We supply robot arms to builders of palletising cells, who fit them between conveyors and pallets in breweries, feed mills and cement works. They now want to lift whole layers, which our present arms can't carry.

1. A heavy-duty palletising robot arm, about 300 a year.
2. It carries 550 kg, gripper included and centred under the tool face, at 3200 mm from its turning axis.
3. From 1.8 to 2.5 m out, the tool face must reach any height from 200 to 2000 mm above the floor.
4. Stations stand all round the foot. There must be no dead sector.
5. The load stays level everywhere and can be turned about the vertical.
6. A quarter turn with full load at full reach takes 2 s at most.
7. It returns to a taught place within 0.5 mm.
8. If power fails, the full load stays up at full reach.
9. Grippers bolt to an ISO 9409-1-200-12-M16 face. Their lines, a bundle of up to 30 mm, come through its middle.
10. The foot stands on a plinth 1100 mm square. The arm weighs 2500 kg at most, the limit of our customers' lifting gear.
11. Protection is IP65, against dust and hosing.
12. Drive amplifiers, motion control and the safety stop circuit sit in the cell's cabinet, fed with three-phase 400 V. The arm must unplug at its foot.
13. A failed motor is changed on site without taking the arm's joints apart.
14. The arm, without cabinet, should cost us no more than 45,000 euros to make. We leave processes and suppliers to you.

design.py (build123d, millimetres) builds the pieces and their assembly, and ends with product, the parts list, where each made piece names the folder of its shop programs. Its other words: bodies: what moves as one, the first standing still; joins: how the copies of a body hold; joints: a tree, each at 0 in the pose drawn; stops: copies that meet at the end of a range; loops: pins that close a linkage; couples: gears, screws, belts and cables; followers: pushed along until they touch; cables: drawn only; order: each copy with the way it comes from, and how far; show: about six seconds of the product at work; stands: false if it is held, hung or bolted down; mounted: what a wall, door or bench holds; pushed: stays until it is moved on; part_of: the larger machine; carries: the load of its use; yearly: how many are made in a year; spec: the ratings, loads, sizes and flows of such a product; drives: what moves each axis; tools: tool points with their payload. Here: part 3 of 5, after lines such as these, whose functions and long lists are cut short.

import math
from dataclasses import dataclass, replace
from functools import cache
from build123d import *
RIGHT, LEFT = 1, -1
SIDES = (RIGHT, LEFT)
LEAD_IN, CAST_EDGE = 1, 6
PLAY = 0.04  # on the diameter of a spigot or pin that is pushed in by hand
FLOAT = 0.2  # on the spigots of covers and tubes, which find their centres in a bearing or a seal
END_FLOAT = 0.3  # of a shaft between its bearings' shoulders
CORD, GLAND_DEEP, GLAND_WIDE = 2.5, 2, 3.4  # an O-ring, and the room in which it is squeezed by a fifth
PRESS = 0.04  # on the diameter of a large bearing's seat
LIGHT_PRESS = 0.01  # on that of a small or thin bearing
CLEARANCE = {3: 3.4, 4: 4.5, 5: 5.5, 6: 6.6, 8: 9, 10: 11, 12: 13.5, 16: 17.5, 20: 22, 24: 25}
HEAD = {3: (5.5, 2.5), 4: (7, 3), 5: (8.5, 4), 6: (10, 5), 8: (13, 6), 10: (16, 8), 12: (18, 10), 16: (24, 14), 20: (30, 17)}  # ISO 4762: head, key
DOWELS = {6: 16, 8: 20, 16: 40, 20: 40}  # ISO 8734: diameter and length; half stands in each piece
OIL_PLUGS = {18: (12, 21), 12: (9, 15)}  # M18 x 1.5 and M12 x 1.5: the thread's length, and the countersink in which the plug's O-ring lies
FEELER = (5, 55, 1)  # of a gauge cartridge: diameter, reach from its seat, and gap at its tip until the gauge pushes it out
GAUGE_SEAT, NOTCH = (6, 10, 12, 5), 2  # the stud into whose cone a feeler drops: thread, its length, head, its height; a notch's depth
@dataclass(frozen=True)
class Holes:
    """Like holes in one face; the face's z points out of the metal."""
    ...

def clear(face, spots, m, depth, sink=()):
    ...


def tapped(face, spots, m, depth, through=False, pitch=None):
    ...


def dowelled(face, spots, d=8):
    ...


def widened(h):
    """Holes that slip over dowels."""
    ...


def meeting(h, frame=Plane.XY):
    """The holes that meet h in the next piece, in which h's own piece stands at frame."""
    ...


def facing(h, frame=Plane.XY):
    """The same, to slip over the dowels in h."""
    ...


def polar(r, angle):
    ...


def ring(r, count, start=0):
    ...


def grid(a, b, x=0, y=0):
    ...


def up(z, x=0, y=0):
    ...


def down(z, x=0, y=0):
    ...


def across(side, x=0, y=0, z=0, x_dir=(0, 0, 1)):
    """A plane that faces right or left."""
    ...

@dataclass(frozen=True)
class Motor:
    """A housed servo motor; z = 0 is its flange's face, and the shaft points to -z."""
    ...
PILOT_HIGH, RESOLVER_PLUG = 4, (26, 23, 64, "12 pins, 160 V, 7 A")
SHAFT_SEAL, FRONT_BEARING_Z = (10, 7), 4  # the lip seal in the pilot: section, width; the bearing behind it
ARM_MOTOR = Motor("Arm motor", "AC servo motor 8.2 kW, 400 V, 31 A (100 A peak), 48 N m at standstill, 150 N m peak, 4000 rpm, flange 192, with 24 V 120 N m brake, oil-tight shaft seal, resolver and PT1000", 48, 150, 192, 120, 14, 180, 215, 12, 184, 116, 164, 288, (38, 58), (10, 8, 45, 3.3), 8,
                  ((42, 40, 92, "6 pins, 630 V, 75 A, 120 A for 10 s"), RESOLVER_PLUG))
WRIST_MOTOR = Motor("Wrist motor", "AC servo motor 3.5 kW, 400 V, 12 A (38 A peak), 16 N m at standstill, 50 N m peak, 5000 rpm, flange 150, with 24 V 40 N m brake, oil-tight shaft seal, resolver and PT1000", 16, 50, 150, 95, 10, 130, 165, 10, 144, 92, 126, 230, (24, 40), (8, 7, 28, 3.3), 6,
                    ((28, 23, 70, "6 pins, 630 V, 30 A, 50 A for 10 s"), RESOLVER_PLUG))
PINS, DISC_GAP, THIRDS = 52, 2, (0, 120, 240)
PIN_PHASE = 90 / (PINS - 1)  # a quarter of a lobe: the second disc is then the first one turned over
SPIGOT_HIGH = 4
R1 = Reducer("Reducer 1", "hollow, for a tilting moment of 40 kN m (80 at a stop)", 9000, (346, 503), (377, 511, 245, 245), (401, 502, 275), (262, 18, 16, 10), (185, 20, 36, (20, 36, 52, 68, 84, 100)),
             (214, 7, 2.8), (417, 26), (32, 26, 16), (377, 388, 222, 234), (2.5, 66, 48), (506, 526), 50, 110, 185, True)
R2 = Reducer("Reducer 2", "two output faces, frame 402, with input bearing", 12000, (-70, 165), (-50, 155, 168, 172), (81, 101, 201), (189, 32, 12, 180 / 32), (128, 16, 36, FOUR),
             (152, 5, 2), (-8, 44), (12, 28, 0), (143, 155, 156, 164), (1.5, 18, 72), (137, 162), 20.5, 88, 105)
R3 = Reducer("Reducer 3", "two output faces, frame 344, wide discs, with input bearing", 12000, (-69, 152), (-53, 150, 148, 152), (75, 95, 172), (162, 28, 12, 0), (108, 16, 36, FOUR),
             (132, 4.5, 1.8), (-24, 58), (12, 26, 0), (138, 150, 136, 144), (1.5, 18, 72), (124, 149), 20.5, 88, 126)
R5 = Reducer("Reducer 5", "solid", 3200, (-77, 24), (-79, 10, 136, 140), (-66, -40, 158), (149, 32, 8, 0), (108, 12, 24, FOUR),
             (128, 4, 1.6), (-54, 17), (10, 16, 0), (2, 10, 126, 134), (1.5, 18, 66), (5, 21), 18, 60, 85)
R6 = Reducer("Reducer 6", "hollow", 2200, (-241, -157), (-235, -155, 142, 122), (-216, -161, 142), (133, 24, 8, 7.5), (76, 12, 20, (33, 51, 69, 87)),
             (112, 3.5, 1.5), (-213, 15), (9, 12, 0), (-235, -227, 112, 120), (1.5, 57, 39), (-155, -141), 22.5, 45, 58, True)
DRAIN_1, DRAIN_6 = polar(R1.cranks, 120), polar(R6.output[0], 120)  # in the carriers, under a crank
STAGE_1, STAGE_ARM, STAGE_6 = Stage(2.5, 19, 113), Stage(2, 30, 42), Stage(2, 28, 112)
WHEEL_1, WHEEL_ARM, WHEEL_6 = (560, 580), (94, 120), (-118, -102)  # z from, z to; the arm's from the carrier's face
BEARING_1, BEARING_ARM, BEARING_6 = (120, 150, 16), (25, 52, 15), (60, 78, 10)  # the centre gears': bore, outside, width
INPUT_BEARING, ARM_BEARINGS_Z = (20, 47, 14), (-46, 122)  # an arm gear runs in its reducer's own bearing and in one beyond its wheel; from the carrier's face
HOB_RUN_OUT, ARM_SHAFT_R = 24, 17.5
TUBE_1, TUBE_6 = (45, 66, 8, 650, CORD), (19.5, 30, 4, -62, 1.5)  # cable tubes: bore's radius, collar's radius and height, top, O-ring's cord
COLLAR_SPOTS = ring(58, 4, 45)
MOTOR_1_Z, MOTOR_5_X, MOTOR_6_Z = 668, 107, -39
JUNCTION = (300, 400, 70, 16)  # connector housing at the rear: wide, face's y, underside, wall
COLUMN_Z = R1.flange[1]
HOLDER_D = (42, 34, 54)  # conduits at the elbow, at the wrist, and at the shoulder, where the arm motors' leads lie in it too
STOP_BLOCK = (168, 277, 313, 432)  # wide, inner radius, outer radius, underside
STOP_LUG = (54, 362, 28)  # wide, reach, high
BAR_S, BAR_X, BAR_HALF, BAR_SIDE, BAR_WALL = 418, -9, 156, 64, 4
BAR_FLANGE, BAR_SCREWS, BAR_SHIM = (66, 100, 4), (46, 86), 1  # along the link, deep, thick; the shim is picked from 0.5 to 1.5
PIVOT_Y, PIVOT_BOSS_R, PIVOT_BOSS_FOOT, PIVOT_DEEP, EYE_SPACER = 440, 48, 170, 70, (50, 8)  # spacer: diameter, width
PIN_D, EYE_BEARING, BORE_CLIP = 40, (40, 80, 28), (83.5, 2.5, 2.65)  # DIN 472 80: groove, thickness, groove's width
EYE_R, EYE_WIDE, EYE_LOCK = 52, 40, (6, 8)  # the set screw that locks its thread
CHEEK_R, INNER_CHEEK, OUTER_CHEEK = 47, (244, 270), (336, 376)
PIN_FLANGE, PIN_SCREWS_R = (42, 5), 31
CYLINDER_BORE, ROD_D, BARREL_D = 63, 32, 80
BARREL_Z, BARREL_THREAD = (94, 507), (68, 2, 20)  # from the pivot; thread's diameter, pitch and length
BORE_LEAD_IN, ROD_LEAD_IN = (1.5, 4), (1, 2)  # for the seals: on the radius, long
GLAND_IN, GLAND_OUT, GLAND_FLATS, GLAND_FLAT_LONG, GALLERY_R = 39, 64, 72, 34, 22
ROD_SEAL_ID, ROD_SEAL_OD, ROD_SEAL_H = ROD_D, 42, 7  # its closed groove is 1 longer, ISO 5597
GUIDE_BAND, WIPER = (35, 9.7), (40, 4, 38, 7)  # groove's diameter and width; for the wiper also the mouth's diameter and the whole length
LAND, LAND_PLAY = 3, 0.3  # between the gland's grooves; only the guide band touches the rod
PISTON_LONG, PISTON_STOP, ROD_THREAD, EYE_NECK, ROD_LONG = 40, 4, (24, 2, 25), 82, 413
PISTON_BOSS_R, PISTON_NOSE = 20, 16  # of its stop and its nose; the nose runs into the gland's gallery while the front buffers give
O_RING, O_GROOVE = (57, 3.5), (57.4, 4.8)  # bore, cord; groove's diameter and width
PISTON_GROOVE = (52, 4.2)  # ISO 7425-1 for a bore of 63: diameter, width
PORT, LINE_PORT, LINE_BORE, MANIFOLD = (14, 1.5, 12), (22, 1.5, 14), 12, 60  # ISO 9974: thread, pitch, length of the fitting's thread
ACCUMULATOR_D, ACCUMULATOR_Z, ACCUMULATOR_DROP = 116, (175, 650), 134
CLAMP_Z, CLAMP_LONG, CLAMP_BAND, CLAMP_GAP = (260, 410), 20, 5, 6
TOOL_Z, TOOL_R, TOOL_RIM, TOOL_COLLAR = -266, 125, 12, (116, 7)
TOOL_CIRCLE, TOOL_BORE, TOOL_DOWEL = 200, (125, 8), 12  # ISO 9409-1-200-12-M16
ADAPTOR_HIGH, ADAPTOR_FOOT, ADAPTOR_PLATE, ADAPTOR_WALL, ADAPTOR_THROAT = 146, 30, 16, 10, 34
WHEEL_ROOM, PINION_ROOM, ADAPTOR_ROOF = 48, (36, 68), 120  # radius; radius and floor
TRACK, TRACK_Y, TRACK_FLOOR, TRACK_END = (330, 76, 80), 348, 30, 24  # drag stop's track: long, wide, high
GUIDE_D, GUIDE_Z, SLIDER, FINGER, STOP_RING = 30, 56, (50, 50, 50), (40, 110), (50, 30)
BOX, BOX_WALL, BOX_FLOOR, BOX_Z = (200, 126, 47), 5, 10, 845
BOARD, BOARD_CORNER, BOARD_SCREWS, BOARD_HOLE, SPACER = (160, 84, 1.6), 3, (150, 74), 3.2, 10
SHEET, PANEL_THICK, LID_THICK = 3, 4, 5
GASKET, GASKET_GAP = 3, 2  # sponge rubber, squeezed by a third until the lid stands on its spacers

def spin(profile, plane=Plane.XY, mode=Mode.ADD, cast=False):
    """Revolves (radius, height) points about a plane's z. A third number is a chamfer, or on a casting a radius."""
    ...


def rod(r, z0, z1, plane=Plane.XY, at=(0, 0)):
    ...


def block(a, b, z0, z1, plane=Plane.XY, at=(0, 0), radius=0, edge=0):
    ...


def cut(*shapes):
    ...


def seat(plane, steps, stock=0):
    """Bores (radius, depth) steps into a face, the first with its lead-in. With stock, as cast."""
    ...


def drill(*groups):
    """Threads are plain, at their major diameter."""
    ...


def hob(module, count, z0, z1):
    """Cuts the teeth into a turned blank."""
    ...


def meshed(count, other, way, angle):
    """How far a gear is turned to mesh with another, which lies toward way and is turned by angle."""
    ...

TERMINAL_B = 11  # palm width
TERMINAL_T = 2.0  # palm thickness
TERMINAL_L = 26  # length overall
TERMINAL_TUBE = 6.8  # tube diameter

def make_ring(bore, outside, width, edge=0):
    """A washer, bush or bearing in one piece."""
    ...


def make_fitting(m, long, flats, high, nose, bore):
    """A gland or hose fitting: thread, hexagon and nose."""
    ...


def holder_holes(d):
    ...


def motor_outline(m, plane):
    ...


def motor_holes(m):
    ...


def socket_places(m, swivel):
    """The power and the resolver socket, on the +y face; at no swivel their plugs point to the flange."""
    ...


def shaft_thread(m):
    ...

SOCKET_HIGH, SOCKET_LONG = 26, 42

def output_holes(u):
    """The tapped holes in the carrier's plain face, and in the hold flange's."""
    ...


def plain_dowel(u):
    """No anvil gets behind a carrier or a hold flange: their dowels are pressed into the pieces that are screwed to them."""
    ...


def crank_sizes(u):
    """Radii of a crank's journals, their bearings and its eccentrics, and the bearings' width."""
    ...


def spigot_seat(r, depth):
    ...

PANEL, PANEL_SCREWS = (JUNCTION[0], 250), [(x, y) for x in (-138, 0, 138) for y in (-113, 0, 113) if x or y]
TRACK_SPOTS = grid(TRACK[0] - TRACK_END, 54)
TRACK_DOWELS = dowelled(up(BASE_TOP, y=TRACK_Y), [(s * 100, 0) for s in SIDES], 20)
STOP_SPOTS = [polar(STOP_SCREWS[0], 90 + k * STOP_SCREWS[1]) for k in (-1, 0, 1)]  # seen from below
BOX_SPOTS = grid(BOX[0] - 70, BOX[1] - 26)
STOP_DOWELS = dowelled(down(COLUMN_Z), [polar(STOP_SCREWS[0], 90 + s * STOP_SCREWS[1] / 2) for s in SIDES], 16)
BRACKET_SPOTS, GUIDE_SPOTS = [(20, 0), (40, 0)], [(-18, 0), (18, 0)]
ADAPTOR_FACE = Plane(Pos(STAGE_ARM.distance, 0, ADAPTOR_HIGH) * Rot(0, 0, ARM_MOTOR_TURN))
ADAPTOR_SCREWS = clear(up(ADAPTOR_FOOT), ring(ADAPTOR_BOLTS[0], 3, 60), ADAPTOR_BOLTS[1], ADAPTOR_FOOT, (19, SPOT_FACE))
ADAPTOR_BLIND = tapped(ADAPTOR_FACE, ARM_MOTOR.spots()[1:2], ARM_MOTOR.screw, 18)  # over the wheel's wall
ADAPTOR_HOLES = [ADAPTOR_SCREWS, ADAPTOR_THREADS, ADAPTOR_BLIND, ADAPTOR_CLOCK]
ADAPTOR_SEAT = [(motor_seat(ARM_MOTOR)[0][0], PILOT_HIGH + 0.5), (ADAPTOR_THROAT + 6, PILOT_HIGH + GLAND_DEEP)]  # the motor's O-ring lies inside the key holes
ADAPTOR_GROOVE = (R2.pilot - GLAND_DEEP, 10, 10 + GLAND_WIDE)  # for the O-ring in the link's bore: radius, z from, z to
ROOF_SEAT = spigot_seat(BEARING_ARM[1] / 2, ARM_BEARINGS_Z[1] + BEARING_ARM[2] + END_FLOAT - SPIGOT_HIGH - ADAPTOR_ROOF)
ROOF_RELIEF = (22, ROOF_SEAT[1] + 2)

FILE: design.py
def adaptor_casting(stock=0):
    """Stands on the carrier's spigot, inside the link's bore. Its roof holds the arm gear's outer bearing and, beside it, the motor: one piece sets their distance."""
    r, under, (floor, a, b), (room, low) = R2.pilot + stock, ADAPTOR_HIGH - ADAPTOR_PLATE, ADAPTOR_GROOVE, PINION_ROOM
    with BuildPart() as adaptor:
        groove = [] if stock else [(r, a), (floor, a), (floor, b), (r, b)]
        spin([(0, -stock), (r, -stock, LEAD_IN), *groove, (r, ADAPTOR_FOOT), (WHEEL_ROOM + ADAPTOR_WALL, ADAPTOR_FOOT), (WHEEL_ROOM + ADAPTOR_WALL, ADAPTOR_HIGH + stock), (0, ADAPTOR_HIGH + stock)])
        add([rod(room + ADAPTOR_WALL, low - ADAPTOR_WALL, under, at=(STAGE_ARM.distance, 0)), rod(12, -34, 0, ADAPTOR_FACE, ADAPTOR_BLIND.spots[0])])
        extrude(motor_outline(ARM_MOTOR, ADAPTOR_FACE.offset(-ADAPTOR_PLATE)), ADAPTOR_PLATE + stock)
        cut(rod(WHEEL_ROOM, -10, ADAPTOR_ROOF), rod(room, low, ADAPTOR_ROOF, at=(STAGE_ARM.distance, 0)), rod(ADAPTOR_THROAT, -30, 10, ADAPTOR_FACE))
        cut(*[rod(10, under - 1, ADAPTOR_HIGH + 10, at=p) for p in ADAPTOR_SCREWS.spots])  # for the screws and their key
        seat(ADAPTOR_FACE, ADAPTOR_SEAT, stock)
        if not stock:
            seat(down(ADAPTOR_ROOF), [ROOF_SEAT, ROOF_RELIEF])
    return adaptor.part


def make_motor_adaptor():
    with BuildPart() as adaptor:
        add(adaptor_casting())
        drill(*ADAPTOR_HOLES)
    return adaptor.part


# ================================================================ pinions and centre gears
@dataclass(frozen=True)
class Pinion:
    """On its motor's shaft; z = 0 is the motor's face."""
    motor: Motor
    module: float
    count: int
    z: tuple  # of the teeth

    @property
    def screw(self):
        """Thread, length, and z of its head's seat."""
        m, z = self.motor.end_screw, self.z[0] + self.motor.end_screw + 1
        return m, 5 * int((-z - self.motor.shaft[1] + 18) / 5), z

    def outside(self):
        """(radius, z) from the teeth's end to the motor's."""
        tip, neck, sleeve, end = self.module * (self.count / 2 + 1), self.module * (self.count / 2 - 1.25) - 0.5, self.motor.shaft[0] / 2 + 8, -self.motor.shaft[1] - 8
        if self.z[1] > end:  # the teeth lie round the shaft itself, and the hob runs out over the sleeve
            return [(tip, self.z[0], 0.5), (tip, self.z[1]), (sleeve, self.z[1]), (sleeve, -PILOT_HIGH - 2, LEAD_IN)]
        neck = min(neck, sleeve - 1)
        return [(tip, self.z[0], 0.5), (tip, self.z[1]), (neck, self.z[1]), (neck, end), (sleeve, end), (sleeve, -PILOT_HIGH - 2, LEAD_IN)]

    def inside(self):
        """(radius, z) from the motor's end to the teeth's; the bore ends in a chip room for the broach."""
        (m, _, z), bore, floor = self.screw, self.motor.shaft[0] / 2 + PLAY / 4, -self.motor.shaft[1]
        room = bore + self.motor.key[3] + 0.3
        return [(bore, -PILOT_HIGH - 2, LEAD_IN), (bore, floor + 3), (room, floor + 3), (room, floor), (CLEARANCE[m] / 2, floor), (CLEARANCE[m] / 2, z), (HEAD[m][0] / 2 + 0.5, z), (HEAD[m][0] / 2 + 0.5, self.z[0])]


ADAPTOR_TOP = SPIGOT_HIGH + ADAPTOR_HIGH
PINION_1 = Pinion(ARM_MOTOR, STAGE_1.module, STAGE_1.pinion, (WHEEL_1[0] - 2 - MOTOR_1_Z, WHEEL_1[1] + 2 - MOTOR_1_Z))
PINION_ARM = Pinion(ARM_MOTOR, STAGE_ARM.module, STAGE_ARM.pinion, (-ARM_MOTOR.shaft[1] - 16, WHEEL_ARM[1] + 2 - ADAPTOR_TOP))
PINION_5 = Pinion(WRIST_MOTOR, R5.gears[0], R5.gears[1], (R5.planets[0] - 1 - MOTOR_5_X, R5.planets[1] + 2 - MOTOR_5_X))
PINION_6 = Pinion(WRIST_MOTOR, STAGE_6.module, STAGE_6.pinion, (WHEEL_6[0] - 1 - MOTOR_6_Z, WHEEL_6[1] + 1 - MOTOR_6_Z))


def pinion(p):
    wide, _, _, deep = p.motor.key
    reach = p.motor.shaft[0] / 2 + deep
    with BuildPart() as part:
        spin(p.outside() + p.inside())
        hob(p.module, p.count, *p.z)
        cut(block(reach, wide, 1 - p.motor.shaft[1], 0, at=(reach / 2, 0)))  # keyway, DIN 6885
    return part.part


def make_column_pinion():
    return pinion(PINION_1)


def make_arm_pinion():
    return pinion(PINION_ARM)


def make_levelling_pinion():
    return pinion(PINION_5)


def make_flange_pinion():
    return pinion(PINION_6)


@dataclass(frozen=True)
class CentreGear:
    """A reducer's sun and the wheel that the motor drives, in one piece: each is (module, teeth, z from, z to)."""
    sun: tuple
    wheel: tuple
    outside: list  # (radius, z), rising
    bore: float
    journals: list  # (diameter, z from, z to)


def hollow_gear(u, stage, wheel, bearing):
    sun, (bore, _, wide) = (*u.gears[:2], u.faces[1] + 1, u.planets[1] + 2), bearing
    bore += LIGHT_PRESS
    r, tip, neck, rim = bore / 2, sun[0] * (sun[1] / 2 + 1), sun[0] * (sun[1] / 2 - 1.25) - 1, stage.module * (stage.wheel / 2 + 1)
    low, high = sun[2] - 2, wheel[1] + 2
    outside = [(r, low - wide, LEAD_IN), (r, low), (r + 2.5, low), (r + 2.5, sun[2]), (tip, sun[2]), (tip, sun[3]), (neck, sun[3]), (neck, wheel[0]), (rim, wheel[0]), (rim, wheel[1]), (r + 2.5, wheel[1]), (r + 2.5, high), (r, high), (r, high + wide, LEAD_IN)]
    return CentreGear(sun, (stage.module, stage.wheel, *wheel), outside, u.bore + 3, [(bore, low - wide, low), (bore, high, high + wide)])


def arm_gear():
    """For axes 2 and 3; z = 0 is the carrier's face."""
    (inner, outer), (small, _, narrow), (bore, _, wide) = ARM_BEARINGS_Z, INPUT_BEARING, BEARING_ARM
    small, bore, shoulder = small - LIGHT_PRESS, bore + LIGHT_PRESS, inner + narrow
    sun = (*R2.gears[:2], shoulder + 2, -1)
    tip, neck, rim = sun[0] * (sun[1] / 2 + 1), sun[0] * (sun[1] / 2 - 1.25) - 0.5, STAGE_ARM.module * (STAGE_ARM.wheel / 2 + 1)
    outside = [(small / 2, inner, LEAD_IN), (small / 2, shoulder), (neck, shoulder), (neck, sun[2]), (tip, sun[2]), (tip, sun[3]), (neck, sun[3]), (neck, sun[3] + HOB_RUN_OUT), (ARM_SHAFT_R, sun[3] + HOB_RUN_OUT),
               (ARM_SHAFT_R, WHEEL_ARM[0] - 3), (ARM_SHAFT_R + 3, WHEEL_ARM[0]), (rim, WHEEL_ARM[0]), (rim, WHEEL_ARM[1]), (bore / 2 + 2.5, WHEEL_ARM[1]), (bore / 2 + 2.5, outer), (bore / 2, outer), (bore / 2, outer + wide, LEAD_IN)]
    return CentreGear(sun, (STAGE_ARM.module, STAGE_ARM.wheel, *WHEEL_ARM), outside, 0, [(small, inner, shoulder), (bore, outer, outer + wide)])


GEAR_1, GEAR_ARM, GEAR_6 = hollow_gear(R1, STAGE_1, WHEEL_1, BEARING_1), arm_gear(), hollow_gear(R6, STAGE_6, WHEEL_6, BEARING_6)


def centre_gear(g):
    with BuildPart() as gear:
        spin([(g.bore, g.outside[0][1]), *g.outside, (g.bore, g.outside[-1][1])])
        hob(*g.sun)
        hob(*g.wheel)
    return gear.part


def make_column_gear():
    return centre_gear(GEAR_1)


def make_arm_gear():
    return centre_gear(GEAR_ARM)


def make_flange_gear():
    return centre_gear(GEAR_6)


def tube_groove(u, sizes):
    """For its O-ring in the carrier's bore: radius, z from, z to."""
    z, share = u.faces[0] + 6, sizes[4] / CORD
    return u.bore - share * GLAND_DEEP, z, z + round(share * GLAND_WIDE, 1)


def tube_profile(u, sizes):
    """Guards the cables from the gears; its collar stops on the carrier's spigot."""
    (bore, collar, high, top, _), (floor, a, b) = sizes, tube_groove(u, sizes)
    z, r = u.faces[0] - SPIGOT_HIGH, u.bore - FLOAT / 2
    return [(collar, z - high), (collar, z), (r, z), (r, a), (floor, a), (floor, b), (r, b), (r, top, LEAD_IN)], [(bore, top, LEAD_IN), (bore, z - high, LEAD_IN)]


COLLAR_SCREWS = clear(down(R1.faces[0] - SPIGOT_HIGH - TUBE_1[2]), COLLAR_SPOTS, 5, TUBE_1[2])


def cable_tube(u, sizes, *holes):
    with BuildPart() as tube:
        spin(sum(tube_profile(u, sizes), []))
        drill(*holes)
    return tube.part


def make_column_tube():
    return cable_tube(R1, TUBE_1, COLLAR_SCREWS)


def make_flange_tube():
    return cable_tube(R6, TUBE_6)


# ================================================================ tool flange
TOOL_THICK = R6.faces[0] - TOOL_Z
TOOL_SCREWS = clear(down(TOOL_Z), R6.output_spots(), R6.output[1], TOOL_THICK, (20, 13))
TOOL_HOLES = [TOOL_SCREWS, tapped(down(TOOL_Z), ring(TOOL_CIRCLE / 2, 12, 15), 16, TOOL_THICK, True), Holes(down(TOOL_Z), [(TOOL_CIRCLE / 2, 0)], TOOL_DOWEL, TOOL_THICK, reamed=True)]
TOOL_WINDOW, TOOL_CLOCK = Holes(up(R6.faces[0]), [DRAIN_6], 20, TOOL_THICK), meeting(plain_dowel(R6))  # the first for the drain of reducer 6
TOOL_MARK = Holes(Plane((0, TOOL_R, TOOL_Z + TOOL_RIM / 2), (1, 0, 0), (0, 1, 0)), [(0, 0)], 3, 1, through=False)  # for mastering
TOOL_OUTSIDE = [(TOOL_R, TOOL_Z, 1.5), (TOOL_R, TOOL_Z + TOOL_RIM, 1.5), (R6.seal[2], TOOL_Z + TOOL_RIM), (R6.seal[2], R6.faces[0] - TOOL_COLLAR[1]), (TOOL_COLLAR[0], R6.faces[0] - TOOL_COLLAR[1]), (TOOL_COLLAR[0], R6.faces[0], LEAD_IN)]
TOOL_POCKET, COLLAR_Z = spigot_seat(R6.pilot, R6.faces[0] - SPIGOT_HIGH - 1), R6.faces[0] - SPIGOT_HIGH - TUBE_6[2] - END_FLOAT  # the flange shuts the tube's collar in
TOOL_INSIDE = [(TOOL_POCKET[0], R6.faces[0], LEAD_IN), TOOL_POCKET, (TUBE_6[1] + 1, TOOL_POCKET[1]), (TUBE_6[1] + 1, COLLAR_Z), (TUBE_6[0] + 1, COLLAR_Z), (TUBE_6[0] + 1, TOOL_Z + TOOL_BORE[1]),
               (TOOL_BORE[0] / 2, TOOL_Z + TOOL_BORE[1]), (TOOL_BORE[0] / 2, TOOL_Z, LEAD_IN)]


def make_tool_flange():
    with BuildPart() as flange:
        spin(TOOL_OUTSIDE + TOOL_INSIDE)
        drill(*TOOL_HOLES, TOOL_WINDOW, TOOL_CLOCK, TOOL_MARK)
    return flange.part


# ================================================================ crossbar: a duct that takes the cables to the right link half
BAR_LONG, BAR_CORNER, BAR_WINDOW = 2 * (BAR_HALF - BAR_FLANGE[2]) - BAR_SHIM, 5, (46, 52)


def make_crossbar():
    with BuildPart() as bar:
        with BuildSketch():
            RectangleRounded(BAR_SIDE, BAR_SIDE, BAR_CORNER)
            RectangleRounded(BAR_SIDE - 2 * BAR_WALL, BAR_SIDE - 2 * BAR_WALL, BAR_CORNER - BAR_WALL, mode=Mode.SUBTRACT)
        extrude(amount=BAR_LONG / 2, both=True)
    return bar.part


def plate(size, corner, thick, holes=(), windows=()):
    """Cut from sheet: holes are (x, y, diameter), windows (x, y, wide, high, corner)."""
    with BuildPart() as part:
        with BuildSketch():
            RectangleRounded(*size, corner)
            for x, y, d in holes:
                with Locations((x, y)):
                    Circle(d / 2, mode=Mode.SUBTRACT)
            for x, y, *window in windows:
                with Locations((x, y)):
                    RectangleRounded(*window, mode=Mode.SUBTRACT)
        extrude(amount=thick)
    return part.part


BAR_PLATE = dict(size=BAR_FLANGE[:2], corner=4, thick=BAR_FLANGE[2], holes=[(*p, CLEARANCE[6]) for p in grid(BAR_SCREWS[0], BAR_SCREWS[1])], windows=[(0, 0, *BAR_WINDOW, 10)])


def make_crossbar_flange():
    return plate(**BAR_PLATE)


def make_crossbar_shim():
    return plate(**{**BAR_PLATE, "thick": BAR_SHIM})


# ================================================================ balancers: z runs from the pivot on the column to the pin in the link
BORE_R, THREAD_R, STUB_R = CYLINDER_BORE / 2, BARREL_THREAD[0] / 2, ROD_THREAD[0] / 2
RELIEF = 4  # at a thread's end
GLAND_Z = (BARREL_Z[1] - GLAND_IN, BARREL_Z[1] + GLAND_OUT)
PORT_Z = BARREL_Z[1] + 2 + GLAND_FLAT_LONG / 2
WIPER_Z = GLAND_Z[1] - WIPER[3]
ROD_SEAL_Z = WIPER_Z - LAND  # where its heel stands
GUIDE_BAND_Z = ROD_SEAL_Z - ROD_SEAL_H - 1 - LAND - GUIDE_BAND[1]  # on the oil's side of the seal


def stub(z, way):
    """A thread for an eye or the piston, from a shoulder at z."""
    return [(STUB_R - 1.5, z), (STUB_R - 1.5, z + way * RELIEF), (STUB_R, z + way * RELIEF), (STUB_R, z + way * ROD_THREAD[2], 1.5)][::way]


def seal_groove(z, d, wide):
    r = BORE_R - PLAY
    return [(r, z), (d / 2, z), (d / 2, z + wide), (r, z + wide)]


def barrel_end(z, way):
    """Thread, relief and the seals' lead-in of 20 degrees, from an end at z into the bore."""
    deep = BARREL_THREAD[2] + 1
    return [(r, z + way * down) for r, down in ((THREAD_R, 0), (THREAD_R, deep), (THREAD_R + 0.3, deep), (THREAD_R + 0.3, deep + RELIEF),
                                                (BORE_R + BORE_LEAD_IN[0], deep + RELIEF), (BORE_R, deep + RELIEF + BORE_LEAD_IN[1]))]


BARREL_PROFILE = [*[(BARREL_D / 2, z, 0.5) for z in BARREL_Z], *barrel_end(BARREL_Z[1], -1), *barrel_end(BARREL_Z[0], 1)[::-1]]


def make_barrel():
    """Of honed tube."""
    with BuildPart() as barrel:
        spin(BARREL_PROFILE)
    return barrel.part


CAP_OUTSIDE = [*stub(EYE_NECK, -1), (BARREL_D / 2, EYE_NECK, LEAD_IN), (BARREL_D / 2, BARREL_Z[0]), (THREAD_R - 1.5, BARREL_Z[0]), (THREAD_R - 1.5, BARREL_Z[0] + RELIEF), (THREAD_R, BARREL_Z[0] + RELIEF), (THREAD_R, BARREL_Z[0] + BARREL_THREAD[2], 1.5)]
VENT_Z = (EYE_NECK + BARREL_Z[0]) / 2
CAP_VENT = Holes(up(CAP_OUTSIDE[-1][1]), [(0, -27)], 5, CAP_OUTSIDE[-1][1] - VENT_Z + 1, through=False)
BREATHER_THREAD = tapped(Plane((0, -BARREL_D / 2, VENT_Z), (1, 0, 0), (0, -1, 0)), [(0, 0)], 6, 9)


def make_barrel_cap():
    with BuildPart() as cap:
        spin([(0, CAP_OUTSIDE[0][1]), *CAP_OUTSIDE, (0, CAP_OUTSIDE[-1][1])])
        drill(CAP_VENT, BREATHER_THREAD)
    return cap.part


GLAND_GROOVE_Z = GLAND_Z[0] + 3.5
GLAND_OUTSIDE = [(BORE_R - PLAY, GLAND_Z[0], LEAD_IN), *seal_groove(GLAND_GROOVE_Z, *O_GROOVE), (BORE_R - PLAY, BARREL_Z[1] - BARREL_THREAD[2]), (THREAD_R, BARREL_Z[1] - BARREL_THREAD[2], 1.5), (THREAD_R, BARREL_Z[1] - RELIEF),
                 (THREAD_R - 1.5, BARREL_Z[1] - RELIEF), (THREAD_R - 1.5, BARREL_Z[1]), (BARREL_D / 2, BARREL_Z[1]), (BARREL_D / 2, GLAND_Z[1], LEAD_IN)]
LAND_R = (ROD_D + LAND_PLAY) / 2
GLAND_GROOVES = [(WIPER[0] / 2, WIPER_Z, WIPER_Z + WIPER[1]), (ROD_SEAL_OD / 2, ROD_SEAL_Z - ROD_SEAL_H - 1, ROD_SEAL_Z), (GUIDE_BAND[0] / 2, GUIDE_BAND_Z, GUIDE_BAND_Z + GUIDE_BAND[1])]  # radius, z from, z to
GLAND_INSIDE = [(WIPER[2] / 2, GLAND_Z[1]), (WIPER[2] / 2, WIPER_Z + WIPER[1]), *[p for r, a, b in GLAND_GROOVES for p in ((LAND_R, b), (r, b), (r, a), (LAND_R, a))][1:],
                (LAND_R, GUIDE_BAND_Z - LAND), (GALLERY_R, GUIDE_BAND_Z - LAND), (GALLERY_R, GLAND_Z[0], 0.5)]
GLAND_PORT, BLEED_PORT = [tapped(across(s, s * GLAND_FLATS / 2, 0, PORT_Z - 1), [(0, 0)], d, GLAND_FLATS / 2 - GALLERY_R + 2.5, True, pitch) for s, (d, pitch, _) in zip(SIDES, (LINE_PORT, PORT))]


def make_gland():
    """Guides the rod; the oil goes from its port along the gallery round the rod to the piston."""
    with BuildPart() as gland:
        spin(GLAND_OUTSIDE + GLAND_INSIDE)
        cut(*[block(GLAND_FLAT_LONG, BARREL_D, 0, 10, across(s, s * GLAND_FLATS / 2, 0, PORT_Z)) for s in SIDES])
        drill(GLAND_PORT, BLEED_PORT)
    return gland.part


PISTON_GROOVE_Z = -(PISTON_LONG + PISTON_NOSE + PISTON_GROOVE[1]) / 2
PISTON_PROFILE = [(0, -PISTON_LONG - PISTON_STOP), (PISTON_BOSS_R, -PISTON_LONG - PISTON_STOP), (PISTON_BOSS_R, -PISTON_LONG), (BORE_R - PLAY, -PISTON_LONG, LEAD_IN), *seal_groove(PISTON_GROOVE_Z, *PISTON_GROOVE),
                  (BORE_R - PLAY, -PISTON_NOSE, LEAD_IN), (PISTON_BOSS_R, -PISTON_NOSE), (PISTON_BOSS_R, 0, LEAD_IN), (0, 0)]
PISTON_THREAD = tapped(up(0), [(0, 0)], ROD_THREAD[0], ROD_THREAD[2] + 1, pitch=ROD_THREAD[1])


def make_piston():
    with BuildPart() as piston:
        spin(PISTON_PROFILE)
        drill(PISTON_THREAD)
    return piston.part


def make_piston_seal():
    """As it stands free."""
    return make_ring(PISTON_GROOVE[0], CYLINDER_BORE + 1.4, PISTON_GROOVE[1] - 0.8, 0.8)


ROD_OUTSIDE = [*stub(0, -1), (ROD_D / 2, 0, LEAD_IN), (ROD_D / 2, ROD_LONG - ROD_LEAD_IN[1]), (ROD_D / 2 - ROD_LEAD_IN[0], ROD_LONG), *stub(ROD_LONG, 1)]


def make_piston_rod():
    with BuildPart() as part:
        spin([(0, ROD_OUTSIDE[0][1]), *ROD_OUTSIDE, (0, ROD_OUTSIDE[-1][1])])
    return part.part


EYE_THREAD = tapped(up(EYE_NECK), [(0, 0)], ROD_THREAD[0], ROD_THREAD[2] + 1, pitch=ROD_THREAD[1])
EYE_HALF = 22  # of its neck
EYE_SEAT = [(EYE_BEARING[1] / 2 - LIGHT_PRESS / 2, (EYE_WIDE + EYE_BEARING[2]) / 2), (EYE_BEARING[1] / 2 - 4, EYE_WIDE + 1)]
LOCK_THREAD = tapped(across(RIGHT, EYE_WIDE / 2, z=EYE_NECK - 14), [(0, 0)], EYE_LOCK[0], EYE_WIDE / 2 - STUB_R + 1, True)


def eye_outline():
    """The corners of the neck, where its flanks meet the round end and its own end."""
    return polar(EYE_R, math.degrees(math.acos((EYE_R - EYE_HALF) / EYE_NECK))), (EYE_NECK, EYE_HALF)


def make_eye():
    (a, b), (c, d) = eye_outline()
    with BuildPart() as eye:
        with BuildSketch(across(RIGHT)):
            with BuildLine():
                ThreePointArc((a, b), (-EYE_R, 0), (a, -b))
                Polyline((a, -b), (c, -d), (c, d), (a, b))
            make_face()
        extrude(amount=EYE_WIDE / 2, both=True)
        seat(across(RIGHT).offset(EYE_WIDE / 2), EYE_SEAT)
        cut(rod(BORE_CLIP[0] / 2, 0, BORE_CLIP[2], across(RIGHT, EYE_BEARING[2] / 2)))
        drill(EYE_THREAD, LOCK_THREAD)
    return eye.part


PIN_R = (PIN_D - PLAY) / 2  # the pins are pushed in on the standing robot, where no press reaches
FORK_PIN = [(PIN_R, INNER_CHEEK[0] - OUTER_CHEEK[1], 1.5), (PIN_R, 0), (PIN_FLANGE[0], 0), (PIN_FLANGE[0], PIN_FLANGE[1], 0.5)]
PIVOT_OUT = EYE_SPACER[1] + EYE_BEARING[2]
FORK_PIN_SCREWS = clear(up(PIN_FLANGE[1]), ring(PIN_SCREWS_R, 3), 8, PIN_FLANGE[1])
PIVOT_PIN = [(PIN_R, 1 - PIVOT_DEEP, 1.5), (PIN_R, PIVOT_OUT), (EYE_SPACER[0] / 2, PIVOT_OUT), (EYE_SPACER[0] / 2, PIVOT_OUT + 10, LEAD_IN)]  # its head clamps bearing and spacer to the column
SPACER_RING = (PIN_D + 0.2, *EYE_SPACER, 0.5)


def make_fork_pin():
    with BuildPart() as pin:
        spin([(0, FORK_PIN[0][1]), *FORK_PIN, (0, FORK_PIN[-1][1])])
        drill(FORK_PIN_SCREWS)
    return pin.part


def make_pivot_pin():
    with BuildPart() as pin:
        spin([(CLEARANCE[12] / 2, PIVOT_PIN[0][1]), *PIVOT_PIN, (CLEARANCE[12] / 2, PIVOT_PIN[-1][1])])
    return pin.part


def make_eye_spacer():
    return make_ring(*SPACER_RING)

NECK_THREAD = (22, 1.5, 14)
MANIFOLD_Z = ACCUMULATOR_Z[0] - 16 - MANIFOLD / 2


def make_accumulator():
    """Its oil port points to -z, its capped gas valve to +z; a rubber bladder parts oil and nitrogen."""
    r, (z0, z1), neck = ACCUMULATOR_D / 2, ACCUMULATOR_Z, MANIFOLD_Z + MANIFOLD / 2
    with BuildPart() as vessel:
        for radius, mode in ((r, Mode.ADD), (r - 5, Mode.SUBTRACT)):
            with BuildSketch(Plane.XZ):
                with Locations((0, (z0 + z1) / 2)):
                    SlotCenterToCenter(z1 - z0 - 2 * r, 2 * radius, rotation=90)
                split(bisect_by=Plane.YZ)
            revolve(axis=Axis.Z, mode=mode)
        spin([(0, z1 - 4.5), (20, z1 - 4.5), (20, z1 + 2, 1.5), (16, z1 + 2), (16, z1 + 16, 2), (0, z1 + 16)])
        spin([(0, neck - NECK_THREAD[2]), (NECK_THREAD[0] / 2, neck - NECK_THREAD[2], 1), (NECK_THREAD[0] / 2, neck), (18, neck), (18, z0 + 4), (0, z0 + 4)])
        cut(rod(LINE_BORE / 2 + 1, neck - NECK_THREAD[2], z0 + 10))
    return vessel.part


MANIFOLD_FACES = [across(RIGHT, MANIFOLD / 2), across(LEFT, -MANIFOLD / 2), down(-MANIFOLD / 2), Plane.XZ.offset(MANIFOLD / 2)]  # hose, coupling to fill and drain, gauge, bursting disc
MANIFOLD_PORTS = [tapped(up(MANIFOLD / 2), [(0, 0)], NECK_THREAD[0], NECK_THREAD[2] + 1, pitch=NECK_THREAD[1]), *[tapped(face, [(0, 0)], d, long + 0.5, pitch=pitch) for face, (d, pitch, long) in zip(MANIFOLD_FACES, (LINE_PORT, PORT, PORT, PORT))]]
MANIFOLD_WAYS = [Holes(face, [(0, 0)], LINE_BORE - 1, MANIFOLD) for face in (up(MANIFOLD / 2), MANIFOLD_FACES[0])] + [Holes(MANIFOLD_FACES[3], [(0, 0)], LINE_BORE - 1, MANIFOLD / 2, through=False)]
BANJO_MOUTH = (42, 18)  # out from its axis, and above its face


def make_manifold():
    with BuildPart() as manifold:
        Box(MANIFOLD, MANIFOLD, MANIFOLD)
        drill(*MANIFOLD_PORTS, *MANIFOLD_WAYS)
    return manifold.part


def make_banjo():
    """A swivel elbow for the hose, which leaves along +x."""
    (d, _, long), (out, high) = LINE_PORT, BANJO_MOUTH
    with BuildPart() as banjo:
        spin([(0, -long), (d / 2, -long, 1), (d / 2, 0), (15, 0), (15, 34, 2), (0, 34)])
        add(rod(12, 0, out, across(RIGHT, z=high)))
        cut(rod(LINE_BORE / 2 + 0.5, -long, high + 8), rod(LINE_BORE / 2, 0, out, across(RIGHT, z=high)))
    return banjo.part


def make_gauge():
    with BuildPart() as gauge:
        spin([(0, -PORT[2]), (PORT[0] / 2, -PORT[2], 0.6), (PORT[0] / 2, 0), (10, 0), (10, 14), (25, 14, 2), (25, 40, 1), (22, 40), (22, 38), (0, 38)])
    return gauge.part


def make_bursting_disc():
    """The foil between its two bores tears before the accumulator's rating is passed."""
    d, _, long = PORT
    with BuildPart() as plug:
        add(make_fitting(d, long, 19, 10, 4, 6))
        add(rod(4, 0, 0.5))
    return plug.part


CLAMP_Y, CLAMP_WEB = -(BARREL_D / 2 + ACCUMULATOR_DROP - ACCUMULATOR_D / 2) / 2, 18
CLAMP_HOLE = clear(across(RIGHT, CLAMP_WEB, CLAMP_Y), [(0, 0)], 8, 2 * CLAMP_WEB)


def clamp_outline():
    with BuildSketch() as outline:
        for y, d in ((0, BARREL_D), (-ACCUMULATOR_DROP, ACCUMULATOR_D)):
            with Locations((0, y)):
                Circle(d / 2 + CLAMP_BAND)
        with Locations((0, CLAMP_Y)):
            Rectangle(2 * CLAMP_WEB, 60)
        for y, d in ((0, BARREL_D), (-ACCUMULATOR_DROP, ACCUMULATOR_D)):
            with Locations((0, y)):
                Circle(d / 2, mode=Mode.SUBTRACT)
        fillet([v for v in outline.vertices() if abs(abs(v.X) - CLAMP_WEB) < 0.01], 5.5)
        with Locations((0, CLAMP_Y)):
            Rectangle(CLAMP_GAP, 60, mode=Mode.SUBTRACT)
    return outline.sketch


def make_clamp():
    """A double collar, slit between its bores: one screw draws it shut on the barrel and the accumulator."""
    with BuildPart() as clamp:
        extrude(clamp_outline(), CLAMP_LONG / 2, both=True)
        drill(CLAMP_HOLE)
    return clamp.part


# ================================================================ stops of axis 1
# Dowels and finger bear the drive's peak torque, 65 kN at the finger. The rings take an overrun at set-up speed; at full speed the controller's safe limits stop the axis short of them.
STOP_HOLES = clear(down(STOP_BLOCK[3]), STOP_SPOTS, 16, COLUMN_Z - STOP_BLOCK[3])


def make_stop_block():
    (wide, inner, outer, under), (lug, reach, high) = STOP_BLOCK, STOP_LUG
    with BuildPart() as part:
        with BuildSketch(Plane.XY.offset(under)):
            Circle(outer)
            Circle(inner, mode=Mode.SUBTRACT)
            Rectangle(wide, outer, align=(Align.CENTER, Align.MAX), mode=Mode.INTERSECT)
        extrude(amount=COLUMN_Z - under)
        with BuildSketch(Plane.XY.offset(under)) as foot:
            add(part.faces().sort_by(Axis.Z)[0].moved(Pos(0, 0, -under)))
            with Locations((0, -reach)):
                Rectangle(lug, reach - inner - 10, align=(Align.CENTER, Align.MIN))
            fillet([v for v in foot.vertices() if abs(abs(v.X) - lug / 2) < 0.01], 10.5)
        extrude(amount=high)
        drill(STOP_HOLES, facing(STOP_DOWELS))
    return part.part


TRACK_SCREWS = clear(up(TRACK[2]), TRACK_SPOTS, 10, TRACK[2], (17.5, 11))
TRACK_BORES = [Holes(across(s, s * TRACK[0] / 2, 0, GUIDE_Z), [(0, 0)], GUIDE_D - PRESS, TRACK_END, reamed=True) for s in SIDES]
TRACK_PINS = widened(dowelled(down(0), TRACK_DOWELS.spots, TRACK_DOWELS.d))
SLIDER_BORE = Holes(across(RIGHT, SLIDER[0] / 2, 0, GUIDE_Z), [(0, 0)], GUIDE_D + 0.1, SLIDER[0], reamed=True)
SLIDER_Z = (TRACK_FLOOR + 0.3, TRACK_FLOOR + SLIDER[2])
DRAG = TRACK[0] / 2 - TRACK_END - STOP_RING[1] - SLIDER[0] / 2  # how far the drag stop gives way, to either side


def make_stop_track():
    with BuildPart() as track:
        Box(*TRACK, align=(Align.CENTER, Align.CENTER, Align.MIN))
        cut(block(TRACK[0] - 2 * TRACK_END, TRACK[1] + 2, TRACK_FLOOR, TRACK[2]))
        drill(TRACK_SCREWS, TRACK_PINS, *TRACK_BORES)
    return track.part


def make_drag_stop():
    """The stop block pushes it along its rod, so that the column turns more than once round."""
    with BuildPart() as slider:
        add(block(*SLIDER[:2], *SLIDER_Z))
        spin([(0, SLIDER_Z[1]), (FINGER[0] / 2, SLIDER_Z[1]), (FINGER[0] / 2, FINGER[1], LEAD_IN), (0, FINGER[1])])
        drill(SLIDER_BORE)
    return slider.part


def make_guide_rod():
    with BuildPart() as part:
        spin([(0, 0), (GUIDE_D / 2, 0, 1), (GUIDE_D / 2, TRACK[0], 1), (0, TRACK[0])])
    return part.part


# ================================================================ connector plate, board box and brackets
PANEL_SOCKETS = [*[(-40, y, 112, 36) for y in (-60, 0, 60)], (85, 0, 52, 36)]  # x, y and cut-out of three size 24 B bulkhead housings and one of size 6 B
EARTH_AT, REAR_SHELL = (85, -60), 44


def socket_spots(x, y, wide, high):
    return grid(wide + 18, high - 4, x, y)


PANEL_THREADS = tapped(up(PANEL_THICK), [p for s in PANEL_SOCKETS for p in socket_spots(*s)], 4, PANEL_THICK, True)
PANEL_EARTH = tapped(up(PANEL_THICK), [EARTH_AT], 6, PANEL_THICK, True)
SPACERS = {4: (4.3, 8, GASKET_GAP), 6: (6.4, 12, GASKET_GAP)}
PANEL_PLATE = dict(size=PANEL, corner=12, thick=PANEL_THICK, holes=[(*p, CLEARANCE[6]) for p in PANEL_SCREWS], windows=[(*s, 2) for s in PANEL_SOCKETS])
PANEL_SEAL = dict(size=PANEL, corner=12, thick=GASKET, holes=[(*p, SPACERS[6][1] + 0.5) for p in PANEL_SCREWS], windows=[(0, 0, PANEL[0] - 3 * JUNCTION[3], PANEL[1] - 3 * JUNCTION[3], 20)])


def make_connector_plate():
    with BuildPart() as panel:
        add(plate(**PANEL_PLATE))
        drill(PANEL_THREADS, PANEL_EARTH)
    return panel.part


def make_connector_gasket():
    return plate(**PANEL_SEAL)


def make_panel_socket(wide, high, heavy):
    """A rectangular bulkhead housing with its keyed insert, of six light contacts and so many heavy ones; the glands of its sealed rear shell grip the leads."""
    with BuildPart() as socket:
        add([block(wide + 28, high + 8, 0, 4, radius=3), block(wide + 8, high + 7, 4, 28, radius=4), block(wide - 2, high - 2, -REAR_SHELL, 0, radius=4)])
        cut(block(wide, high - 1, 12, 28, radius=2))
        contacts = [(1.25, x, y) for x in (-8, 0, 8) for y in (-7, 7)] + [(3, s * (22 + 12 * k), 7 * (-1) ** k) for k in range(heavy // 2) for s in SIDES]
        add([rod(r, 12, 24, at=(x, y)) for r, x, y in contacts] + [block(4, 4, 12, 26, at=(0, high / 2 - 2))])
        drill(clear(up(4), socket_spots(0, 0, wide, high), 4, 4))
    return socket.part


LID_SPOTS, BOX_POST = grid(BOX[0] - 16, BOX[1] - 16), 16
BOX_TOP = Plane((0, BOX[1] / 2, BOX[2] - 16), (1, 0, 0), (0, 1, 0))
GLAND_SPOTS = [(x, 0) for x in range(-65, 66, 26)]
BOX_SCREWS, BOX_GLANDS = clear(up(BOX_FLOOR), BOX_SPOTS, 6, BOX_FLOOR), tapped(BOX_TOP, GLAND_SPOTS, 16, BOX_WALL, True, 1.5)
BOX_HOLES = [BOX_SCREWS, tapped(up(BOX[2]), LID_SPOTS, 4, 12), tapped(up(BOX_FLOOR), grid(*BOARD_SCREWS), 3, 6), BOX_GLANDS]
BOX_ROOM = [(BOX[0] - 2 * BOX_WALL, BOX[1] - 2 * BOX_POST, 6.5), (BOX[0] - 2 * BOX_POST, BOX[1] - 2 * BOX_WALL, 6.5)]
LID = dict(size=BOX[:2], corner=8, thick=LID_THICK, holes=[(*p, CLEARANCE[4]) for p in LID_SPOTS])
LID_SEAL = {**LID, "thick": GASKET, "holes": [(*p, SPACERS[4][1] + 0.5) for p in LID_SPOTS], "windows": [(0, 0, *BOX_ROOM[0])]}


def make_board_box():
    with BuildPart() as box:
        with BuildSketch():
            RectangleRounded(*LID["size"], LID["corner"])
        extrude(amount=BOX[2])
        with BuildSketch(Plane.XY.offset(BOX_FLOOR)):
            for room in BOX_ROOM:
                RectangleRounded(*room)
        extrude(amount=BOX[2], mode=Mode.SUBTRACT)
        drill(*BOX_HOLES)
    return box.part


def make_box_lid():
    return plate(**LID)


def make_box_gasket():
    return plate(**LID_SEAL)


def make_resolver_board():
    return plate(BOARD[:2], BOARD_CORNER, BOARD[2], [(*p, BOARD_HOLE) for p in grid(*BOARD_SCREWS)])


def make_standoff():
    with BuildPart() as standoff:
        with BuildSketch():
            RegularPolygon(2.75, 6, major_radius=False)
        extrude(amount=SPACER)
        add(rod(1.5, -4.5, 0))
        cut(rod(1.5, SPACER - 6, SPACER))
    return standoff.part


@dataclass(frozen=True)
class Angle:
    """Bent from sheet: the foot lies on z = 0 along +x, and the leg rises at x = 0."""
    foot: float
    leg: float
    span: tuple  # y from, y to
    foot_holes: list  # x, y, diameter
    leg_holes: list  # z, y, diameter


BEND_R = 3
HOLDER_ON_BRACKET = (42, -36)  # out from the foot, and along the bend
WRIST_BRACKET = Angle(50, 54, (-79, 9), [(*p, CLEARANCE[6]) for p in BRACKET_SPOTS], [(HOLDER_ON_BRACKET[0], HOLDER_ON_BRACKET[1] + y, CLEARANCE[6]) for _, y in holder_holes(HOLDER_D[1]).spots])
CABLE_GUIDE = Angle(32, 30, (-30, 30), [(20, x, CLEARANCE[6]) for x, _ in GUIDE_SPOTS], [])


def angle(a):
    with BuildPart() as part:
        with BuildSketch(Plane.XZ.offset(-a.span[1])) as section:
            Polygon((0, 0), (a.foot, 0), (a.foot, SHEET), (SHEET, SHEET), (SHEET, a.leg), (0, a.leg), align=None)
            fillet(section.vertices().sort_by_distance((0, 0, 0))[0], BEND_R + SHEET)
            fillet(section.vertices().sort_by_distance((SHEET, SHEET, 0))[0], BEND_R)
        extrude(amount=a.span[1] - a.span[0])
        cut(*[rod(d / 2, 0, SHEET, at=(x, y)) for x, y, d in a.foot_holes], *[rod(d / 2, 0, SHEET, across(RIGHT, 0, y, z)) for z, y, d in a.leg_holes])
    return part.part


def make_wrist_bracket():
    return angle(WRIST_BRACKET)


def make_cable_guide():
    return angle(CABLE_GUIDE)


# ================================================================ where each copy stands, and what it moves with
PIECES, PLACES, BODIES, JOINTS, COUPLES, JOINS = {}, {}, {"base": []}, [], [], []
ORANGE, BLACK, ZINC, STEEL = "#ff5c0a paint", "#17171b paint", "zinc steel", "ground steel"
IRON, GEAR_STEEL, SHAFT_STEEL = "ductile iron", "case-hardening steel 16MnCr5", "alloy steel 42CrMo4"


def made(name, material, finish, **more):
    PIECES[name] = {"folder": name.lower().replace(" ", "_"), "material": material, "finish": finish, **more}
    return name


def bought(name, what, material=None, finish=None, grams=None, **more):
    PIECES[name] = {key: value for key, value in {"bought": what, "material": material, "finish": finish, "grams": grams, **more}.items() if value}
    return name


def fit(name, body, *places):
    """Stands copies of a piece on a body, and gives their names."""
    first = len(PLACES.setdefault(name, [])) + 1
    PLACES[name] += places
    copies = [f"{name}-{k}" for k in range(first, first + len(places))]
    BODIES.setdefault(body, []).extend(copies)
    return copies


def screws(m, length, body, places, painted=False):
    """Class 12.9, tightened to torque. Those in the pinions, and the balancers' own threads, go in with anaerobic locker, which isn't drawn"""
    name = f"{'Painted screw' if painted else 'Screw'} M{m}x{length}"
    return fit(bought(name, f"ISO4762 M{m}x{length}", finish=ORANGE if painted else ZINC), body, *places)


def on(frame, holes, lift=0):
    return [frame * p for p in holes.places(lift)]


def way(frame, x=0, y=0, z=1):
    """A direction of a frame, in the robot's."""
    return tuple(round(v, 6) for v in (frame * Pos(x, y, z)).position - frame.position)


def put(copies, frame, z, travel):
    """A step of assembly: the copies come from the frame's +z or -z side."""
    return {"put": copies, "from": way(frame, z=z), "travel": travel}


def o_ring(bore, cord, body, place, z=1, travel=30):
    """Fits an O-ring about a place's z, and gives its step."""
    return put(fit(bought(f"O-ring {bore:g}x{cord:g}", f"ORING {bore:g}x{cord:g}"), body, place), place, z, travel)


def lock_nuts(m, body, *places):
    return put(fit(bought(f"Lock nut M{m}", f"ISO7040 M{m}"), body, *places), places[0], 1, 30)


def spacers(m, body, frame, spots):
    return put(fit(bought(f"Spacer M{m}", "stainless spacer {} x {} x {}".format(*SPACERS[m]), "stainless steel 304", "steel"), body, *[frame * Pos(*p) for p in spots]), frame, 1, 20)


def dowels(h, body, frame, piece):
    """Presses dowels into a piece's holes, and gives the step."""
    what = f"hardened dowel pin {h.d} m6 x {DOWELS[h.d]}, steel, ISO 8734"
    copies = fit(bought(f"Dowel {h.d}x{DOWELS[h.d]}", what, "hardened steel, 60 HRC", STEEL, round(0.00785 * math.pi * h.d ** 2 / 4 * DOWELS[h.d], 2)), body, *on(frame, h, -DOWELS[h.d] / 2))
    JOINS.extend([copy, piece, "press"] for copy in copies)
    return put(copies, frame * h.face.location, 1, DOWELS[h.d])


EARTH_ENDS = {}


def earth(name, body, face, turns, length=12):
    """An earth screw on bare metal, with a lug for each turn; gives the steps."""
    bought("Earth lug", "bare ring terminal 10 mm2, M6", "copper, tinned", "tin", 3.6)
    lugs = [face * Pos(0, 0, k * TERMINAL_T) * Rot(0, 0, turn) for k, turn in enumerate(turns)]
    EARTH_ENDS[name] = [(body, place * across(RIGHT, TERMINAL_L - TERMINAL_B / 2, 0, TERMINAL_TUBE / 2).location) for place in lugs]
    return [*[put(fit("Earth lug", body, place), place, 1, 15) for place in lugs], put(screws(6, length, body, [face * Pos(0, 0, len(lugs) * TERMINAL_T)]), face, 1, 30)]


def conduit_holder(d, body, frame, length=16, path=()):
    name = dict(zip(HOLDER_D, ("Conduit holder", "Small holder", "Large holder")))[d]
    kind = ("aluminium A380", "aluminium") if d == HOLDER_D[1] else ("PA6-GF30", "black plastic")
    copies = fit(bought(name, f"hinged holder for corrugated conduit {d}, with a rubber insert that grips the leads", *kind, 2 * d), body, frame)
    return [{"put": copies, "path": [way(frame, z=3 if path else 20), *path]}, {"put": screws(6, length, body, on(frame, holder_holes(d))), "path": [way(frame, z=30), *path]}]


def hinge(name, carrier, frame, **more):
    JOINTS.append({"name": name, "type": "hinge", "on": carrier, "moves": name, "at": tuple(frame.position), "axis": way(frame), **more})


def male(d, pitch, z0, z1):
    return {"male": True, "d": d, "pitch": pitch, "from": (0, 0, z0), "to": (0, 0, z1)}


def female(d, pitch, z0, z1):
    return {**male(d, pitch, z0, z1), "male": False}


def threads(*groups):
    return [t for h in groups if h.pitch for t in h.threads()]


def turn_between(a, b):
    """How far frame b is turned from frame a about their common z."""
    return (a.inverse() * b).orientation.Z


GRAMS = {"Reducer 1": (60000, 80000, 23500, 3400, 20500, 6500, 220, 260), "Reducer 2": (30000, 31500, 30000, 4400, 17000, 1900, 220, 120), "Reducer 3": (25500, 18500, 12000, 4100, 16500, 1550, 160, 110),
         "Reducer 5": (8800, 8200, 9700, 1350, 5000, 780, 45, 70), "Reducer 6": (12000, 7800, 4800, 560, 3200, 460, 26, 60),
         "Arm motor": (4700, 3500, 7600, 4700, 8400, 380, 5500, 250), "Wrist motor": (2600, 2100, 3200, 2100, 3600, 150, 2000, 250)}


def reducer(u, joint, case_body, carrier_body, case_at, carrier_at):
    """Fits a reducer in the state that its joint's angle gives. Returns its copies, and the angle of its sun.
    Its carrier's faces go on with liquid sealant, which isn't drawn"""
    grams, name = iter(GRAMS[u.name]), u.name
    plain, held = output_holes(u)
    parts = [("case", "ductile iron", ORANGE, []), ("carrier", SHAFT_STEEL, "blackened steel", plain), ("hold flange", SHAFT_STEEL, ORANGE if u is R5 else "blackened steel", held), ("crank", GEAR_STEEL, STEEL, []),
             ("disc", "bearing steel 100Cr6", STEEL, []), ("main bearing", "bearing steel 100Cr6", STEEL, []), ("crank bearing", "bearing steel 100Cr6", STEEL, []), ("seal", "rubber FKM", "black rubber", [])]
    case, carrier, flange, crank, disc, main, small, seal = [bought(f"{name} {part}", u.bought, material, finish, next(grams), threads=threads(*holes)) for part, material, finish, holes in parts]
    angle = (PIN_PHASE + PINS * turn_between(carrier_at, case_at)) % 360
    (z, wide), inner = u.discs, (u.discs[0] - DISC_GAP, u.held)
    seal_face = down(u.seal[1]) if u.hollow else up(u.seal[0])  # its open side faces the oil
    copies = fit(case, case_body, case_at) + fit(seal, case_body, case_at * seal_face.location) + fit(carrier, carrier_body, carrier_at) + fit(flange, carrier_body, carrier_at)
    copies += fit(main, carrier_body, carrier_at * Pos(0, 0, inner[0] - u.bearing[1] - 0.1), carrier_at * Pos(0, 0, inner[1] + 0.1))
    if u in (R2, R3):
        copies += fit(bought(f"{name} input bearing", u.bought, "bearing steel 100Cr6", STEEL, 106), carrier_body, carrier_at * Pos(0, 0, u.faces[1] + ARM_BEARINGS_Z[0]))
    copies += fit(small, carrier_body, *[carrier_at * Pos(*p, level) for p in ring(u.cranks, 3) for level in (inner[0] - crank_sizes(u)[3], inner[1])])
    cranks = [carrier_at * Pos(*p) * Rot(0, 0, angle) for p in ring(u.cranks, 3)]
    for k, place in enumerate(cranks, 1):
        copies += fit(crank, f"{joint} crank {k}", place)
        hinge(f"{joint} crank {k}", carrier_body, place * Pos(0, 0, inner[0] - 5))
        COUPLES.append({"follows": f"{joint} crank {k}", "drive": f"{joint} disc 1", "ratio": -1, "between": [copies[-1], f"{disc}-1"], "unit": True})
    for k, sign in enumerate(SIDES, 1):
        level = z + wide / 2 + (k - 1) * (wide + DISC_GAP)
        copies += fit(disc, f"{joint} disc {k}", carrier_at * Pos(*polar(sign * u.ring[2], angle), level) * Rot(90 - 90 * sign, 0, 0))
        hinge(f"{joint} disc {k}", f"{joint} crank 1", cranks[0] * Pos(sign * u.ring[2], 0, level))
    moving, ratio = (case, -PINS) if case_body == joint else (carrier, PINS)
    COUPLES.append({"follows": f"{joint} disc 1", "drive": joint, "ratio": ratio, "between": [f"{disc}-1", f"{moving}-1"], "unit": True})
    COUPLES.append({"follows": f"{joint} disc 2", "drive": f"{joint} crank 1", "ratio": -1, "between": [f"{disc}-2", f"{crank}-1"], "unit": True})
    return copies, meshed(u.gears[1], u.gears[2], 0, angle)


DRIVES, LEADS = [], {}


def motor(m, joint, body, face, turn, pinion_name, p, swivel, u, stage, speed, seal=None):
    """Fits a motor with its O-ring, pinion, screws and plugs; the rotor is turned by turn. Returns the steps, and the pinion's copy."""
    gain = u.ratio * (stage.ratio if stage else 1) * EFFICIENCY
    grams, rotor_at, spinning = iter(GRAMS[m.name]), face * Rot(0, 0, turn), f"{joint} rotor"
    parts = [("housing", "aluminium A380", BLACK), ("cap", "aluminium A380", BLACK), ("stator", "electrical steel M270-35A", "steel"), ("winding", "copper", "copper"), ("rotor", "steel C45", "steel"),
             ("bearing", "bearing steel 100Cr6", STEEL), ("brake", "mild steel S235", ZINC), ("resolver", "electrical steel M270-35A", "green plastic")]
    housing, cap, stator, winding, rotor, bearing, brake, resolver = [bought(f"{m.name} {part}", m.bought, material, finish, next(grams), threads=threads(shaft_thread(m)) * (part == "rotor")) for part, material, finish in parts]
    unit = [c for name in (stator, housing, cap, winding, brake, resolver) for c in fit(name, body, face)] + fit(bearing, body, face * Pos(0, 0, FRONT_BEARING_Z), face * Pos(0, 0, m.seam))
    unit += fit(bought(f"{m.name} seal", m.bought, "rubber FKM", "black rubber", 14), body, face * Pos(0, 0, -PILOT_HIGH)) + fit(rotor, spinning, rotor_at)
    DRIVES.append({"joint": joint, "by": [unit[0], unit[-1]], "rated": round(min(m.rated * gain, u.rated), -1), "peak": round(min(m.peak * gain, u.peak), -1), "speed": speed, "brake": True})
    hinge(spinning, body, rotor_at * Pos(0, 0, FRONT_BEARING_Z + 8))
    plugs, LEADS[joint] = [], []
    for kind, place, (_, thread, long, rating) in zip(("power", "resolver"), socket_places(m, swivel), m.plugs):
        mouth = face * place * across(RIGHT, SOCKET_LONG - 9, 0, SOCKET_HIGH).location
        unit += fit(bought(f"{m.name} {kind} socket", m.bought, "zinc", "nickel", 130, threads=[{**male(thread, 1, 0, 0), "from": (SOCKET_LONG - 10, 0, SOCKET_HIGH), "to": (SOCKET_LONG, 0, SOCKET_HIGH)}]), body, face * place)
        plug = bought(f"{kind.title()} plug M{thread}", f"M{thread} cable plug, keyed, {rating}", "zinc", "nickel", 6 * thread, threads=[female(thread, 1, 0, 9)])
        plugs.append({"put": fit(plug, body, mouth), "path": [way(mouth, z=12), way(face * place, z=50), way(face, z=300)]})
        LEADS[joint].append(mouth * Pos(0, 0, long))
    gear, (thread, length, z) = fit(made(pinion_name, GEAR_STEEL, STEEL), spinning, rotor_at), p.screw
    steps = [{"put": unit}, put(gear, face, -1, m.shaft[1]), put(screws(thread, length, spinning, [rotor_at * down(z).location]), face, -1, length + 10)]
    closing = o_ring(seal or m.pilot - 2 * CORD, CORD, body, face * Pos(0, 0, -PILOT_HIGH - GLAND_DEEP / 2))
    return [closing, {"group": f"{joint} motor", "steps": steps}, put([f"@{joint} motor"], face, 1, 160), put(screws(m.screw, 30, body, on(face, motor_holes(m))), face, 1, 40), *plugs], gear[0]


EFFICIENCY = 0.85


def ball_bearing(name, what, size, grams, outer_body, inner_body, frame, housing, shaft):
    """A ring whose housing or shaft is None has a sliding fit there."""
    rings = [fit(bought(f"{name} {ring} ring", what, *(() if what.startswith("BEARING") else ("bearing steel 100Cr6", STEEL, round(grams * share)))), body, frame)[0]
             for ring, body, share in (("outer", outer_body, 0.62), ("inner", inner_body, 0.38))]
    JOINS.extend([copy, mate, "press"] for copy, mate in zip(rings, (housing, shaft)) if mate)  # most are transition fits, shut in by shoulders or circlips
    return rings


def lip_seal(name, size, body, frame, housing):
    copies = fit(bought(name, "rotary shaft seal {:g} x {:g} x {:g}, type A, FKM".format(*size), "rubber FKM", "black rubber"), body, frame)
    JOINS.append([copies[0], housing, "press"])
    return copies


SCREWED_IN = {"Oil plug": ("screw plug M18x1.5, steel, magnetic, with O-ring", ORANGE, 32, 18, 1.5, OIL_PLUGS[18][0]), "Small plug": ("screw plug M12x1.5, steel, magnetic, with O-ring", ZINC, 14, 12, 1.5, OIL_PLUGS[12][0]),
              "Drain valve": ("oil drain valve M18x1.5 with cap, magnet and O-ring", ORANGE, 85, 18, 1.5, OIL_PLUGS[18][0]), "Gauge cartridge": ("gauge cartridge M12x1 with cap and sprung feeler, for mastering", ORANGE, 80, 12, 1, 9),
              "Gauge seat": ("hardened stud M6 with a cone seat, for mastering", STEEL, 6, 6, 1, GAUGE_SEAT[1]), "Tie post": ("post M6 for cable ties", ZINC, 22, 6, 1, 10)}  # finish, grams, thread, pitch, length


def plug(kind, body, frame, holes):
    what, finish, grams, d, pitch, long = SCREWED_IN[kind]
    bought(kind, what, "steel C45", finish, grams, threads=[male(d, pitch, 0, -long)])
    return [put(fit(kind, body, place), place, 1, FEELER[1] + 5 if kind == "Gauge cartridge" else 20) for place in on(frame, holes)]
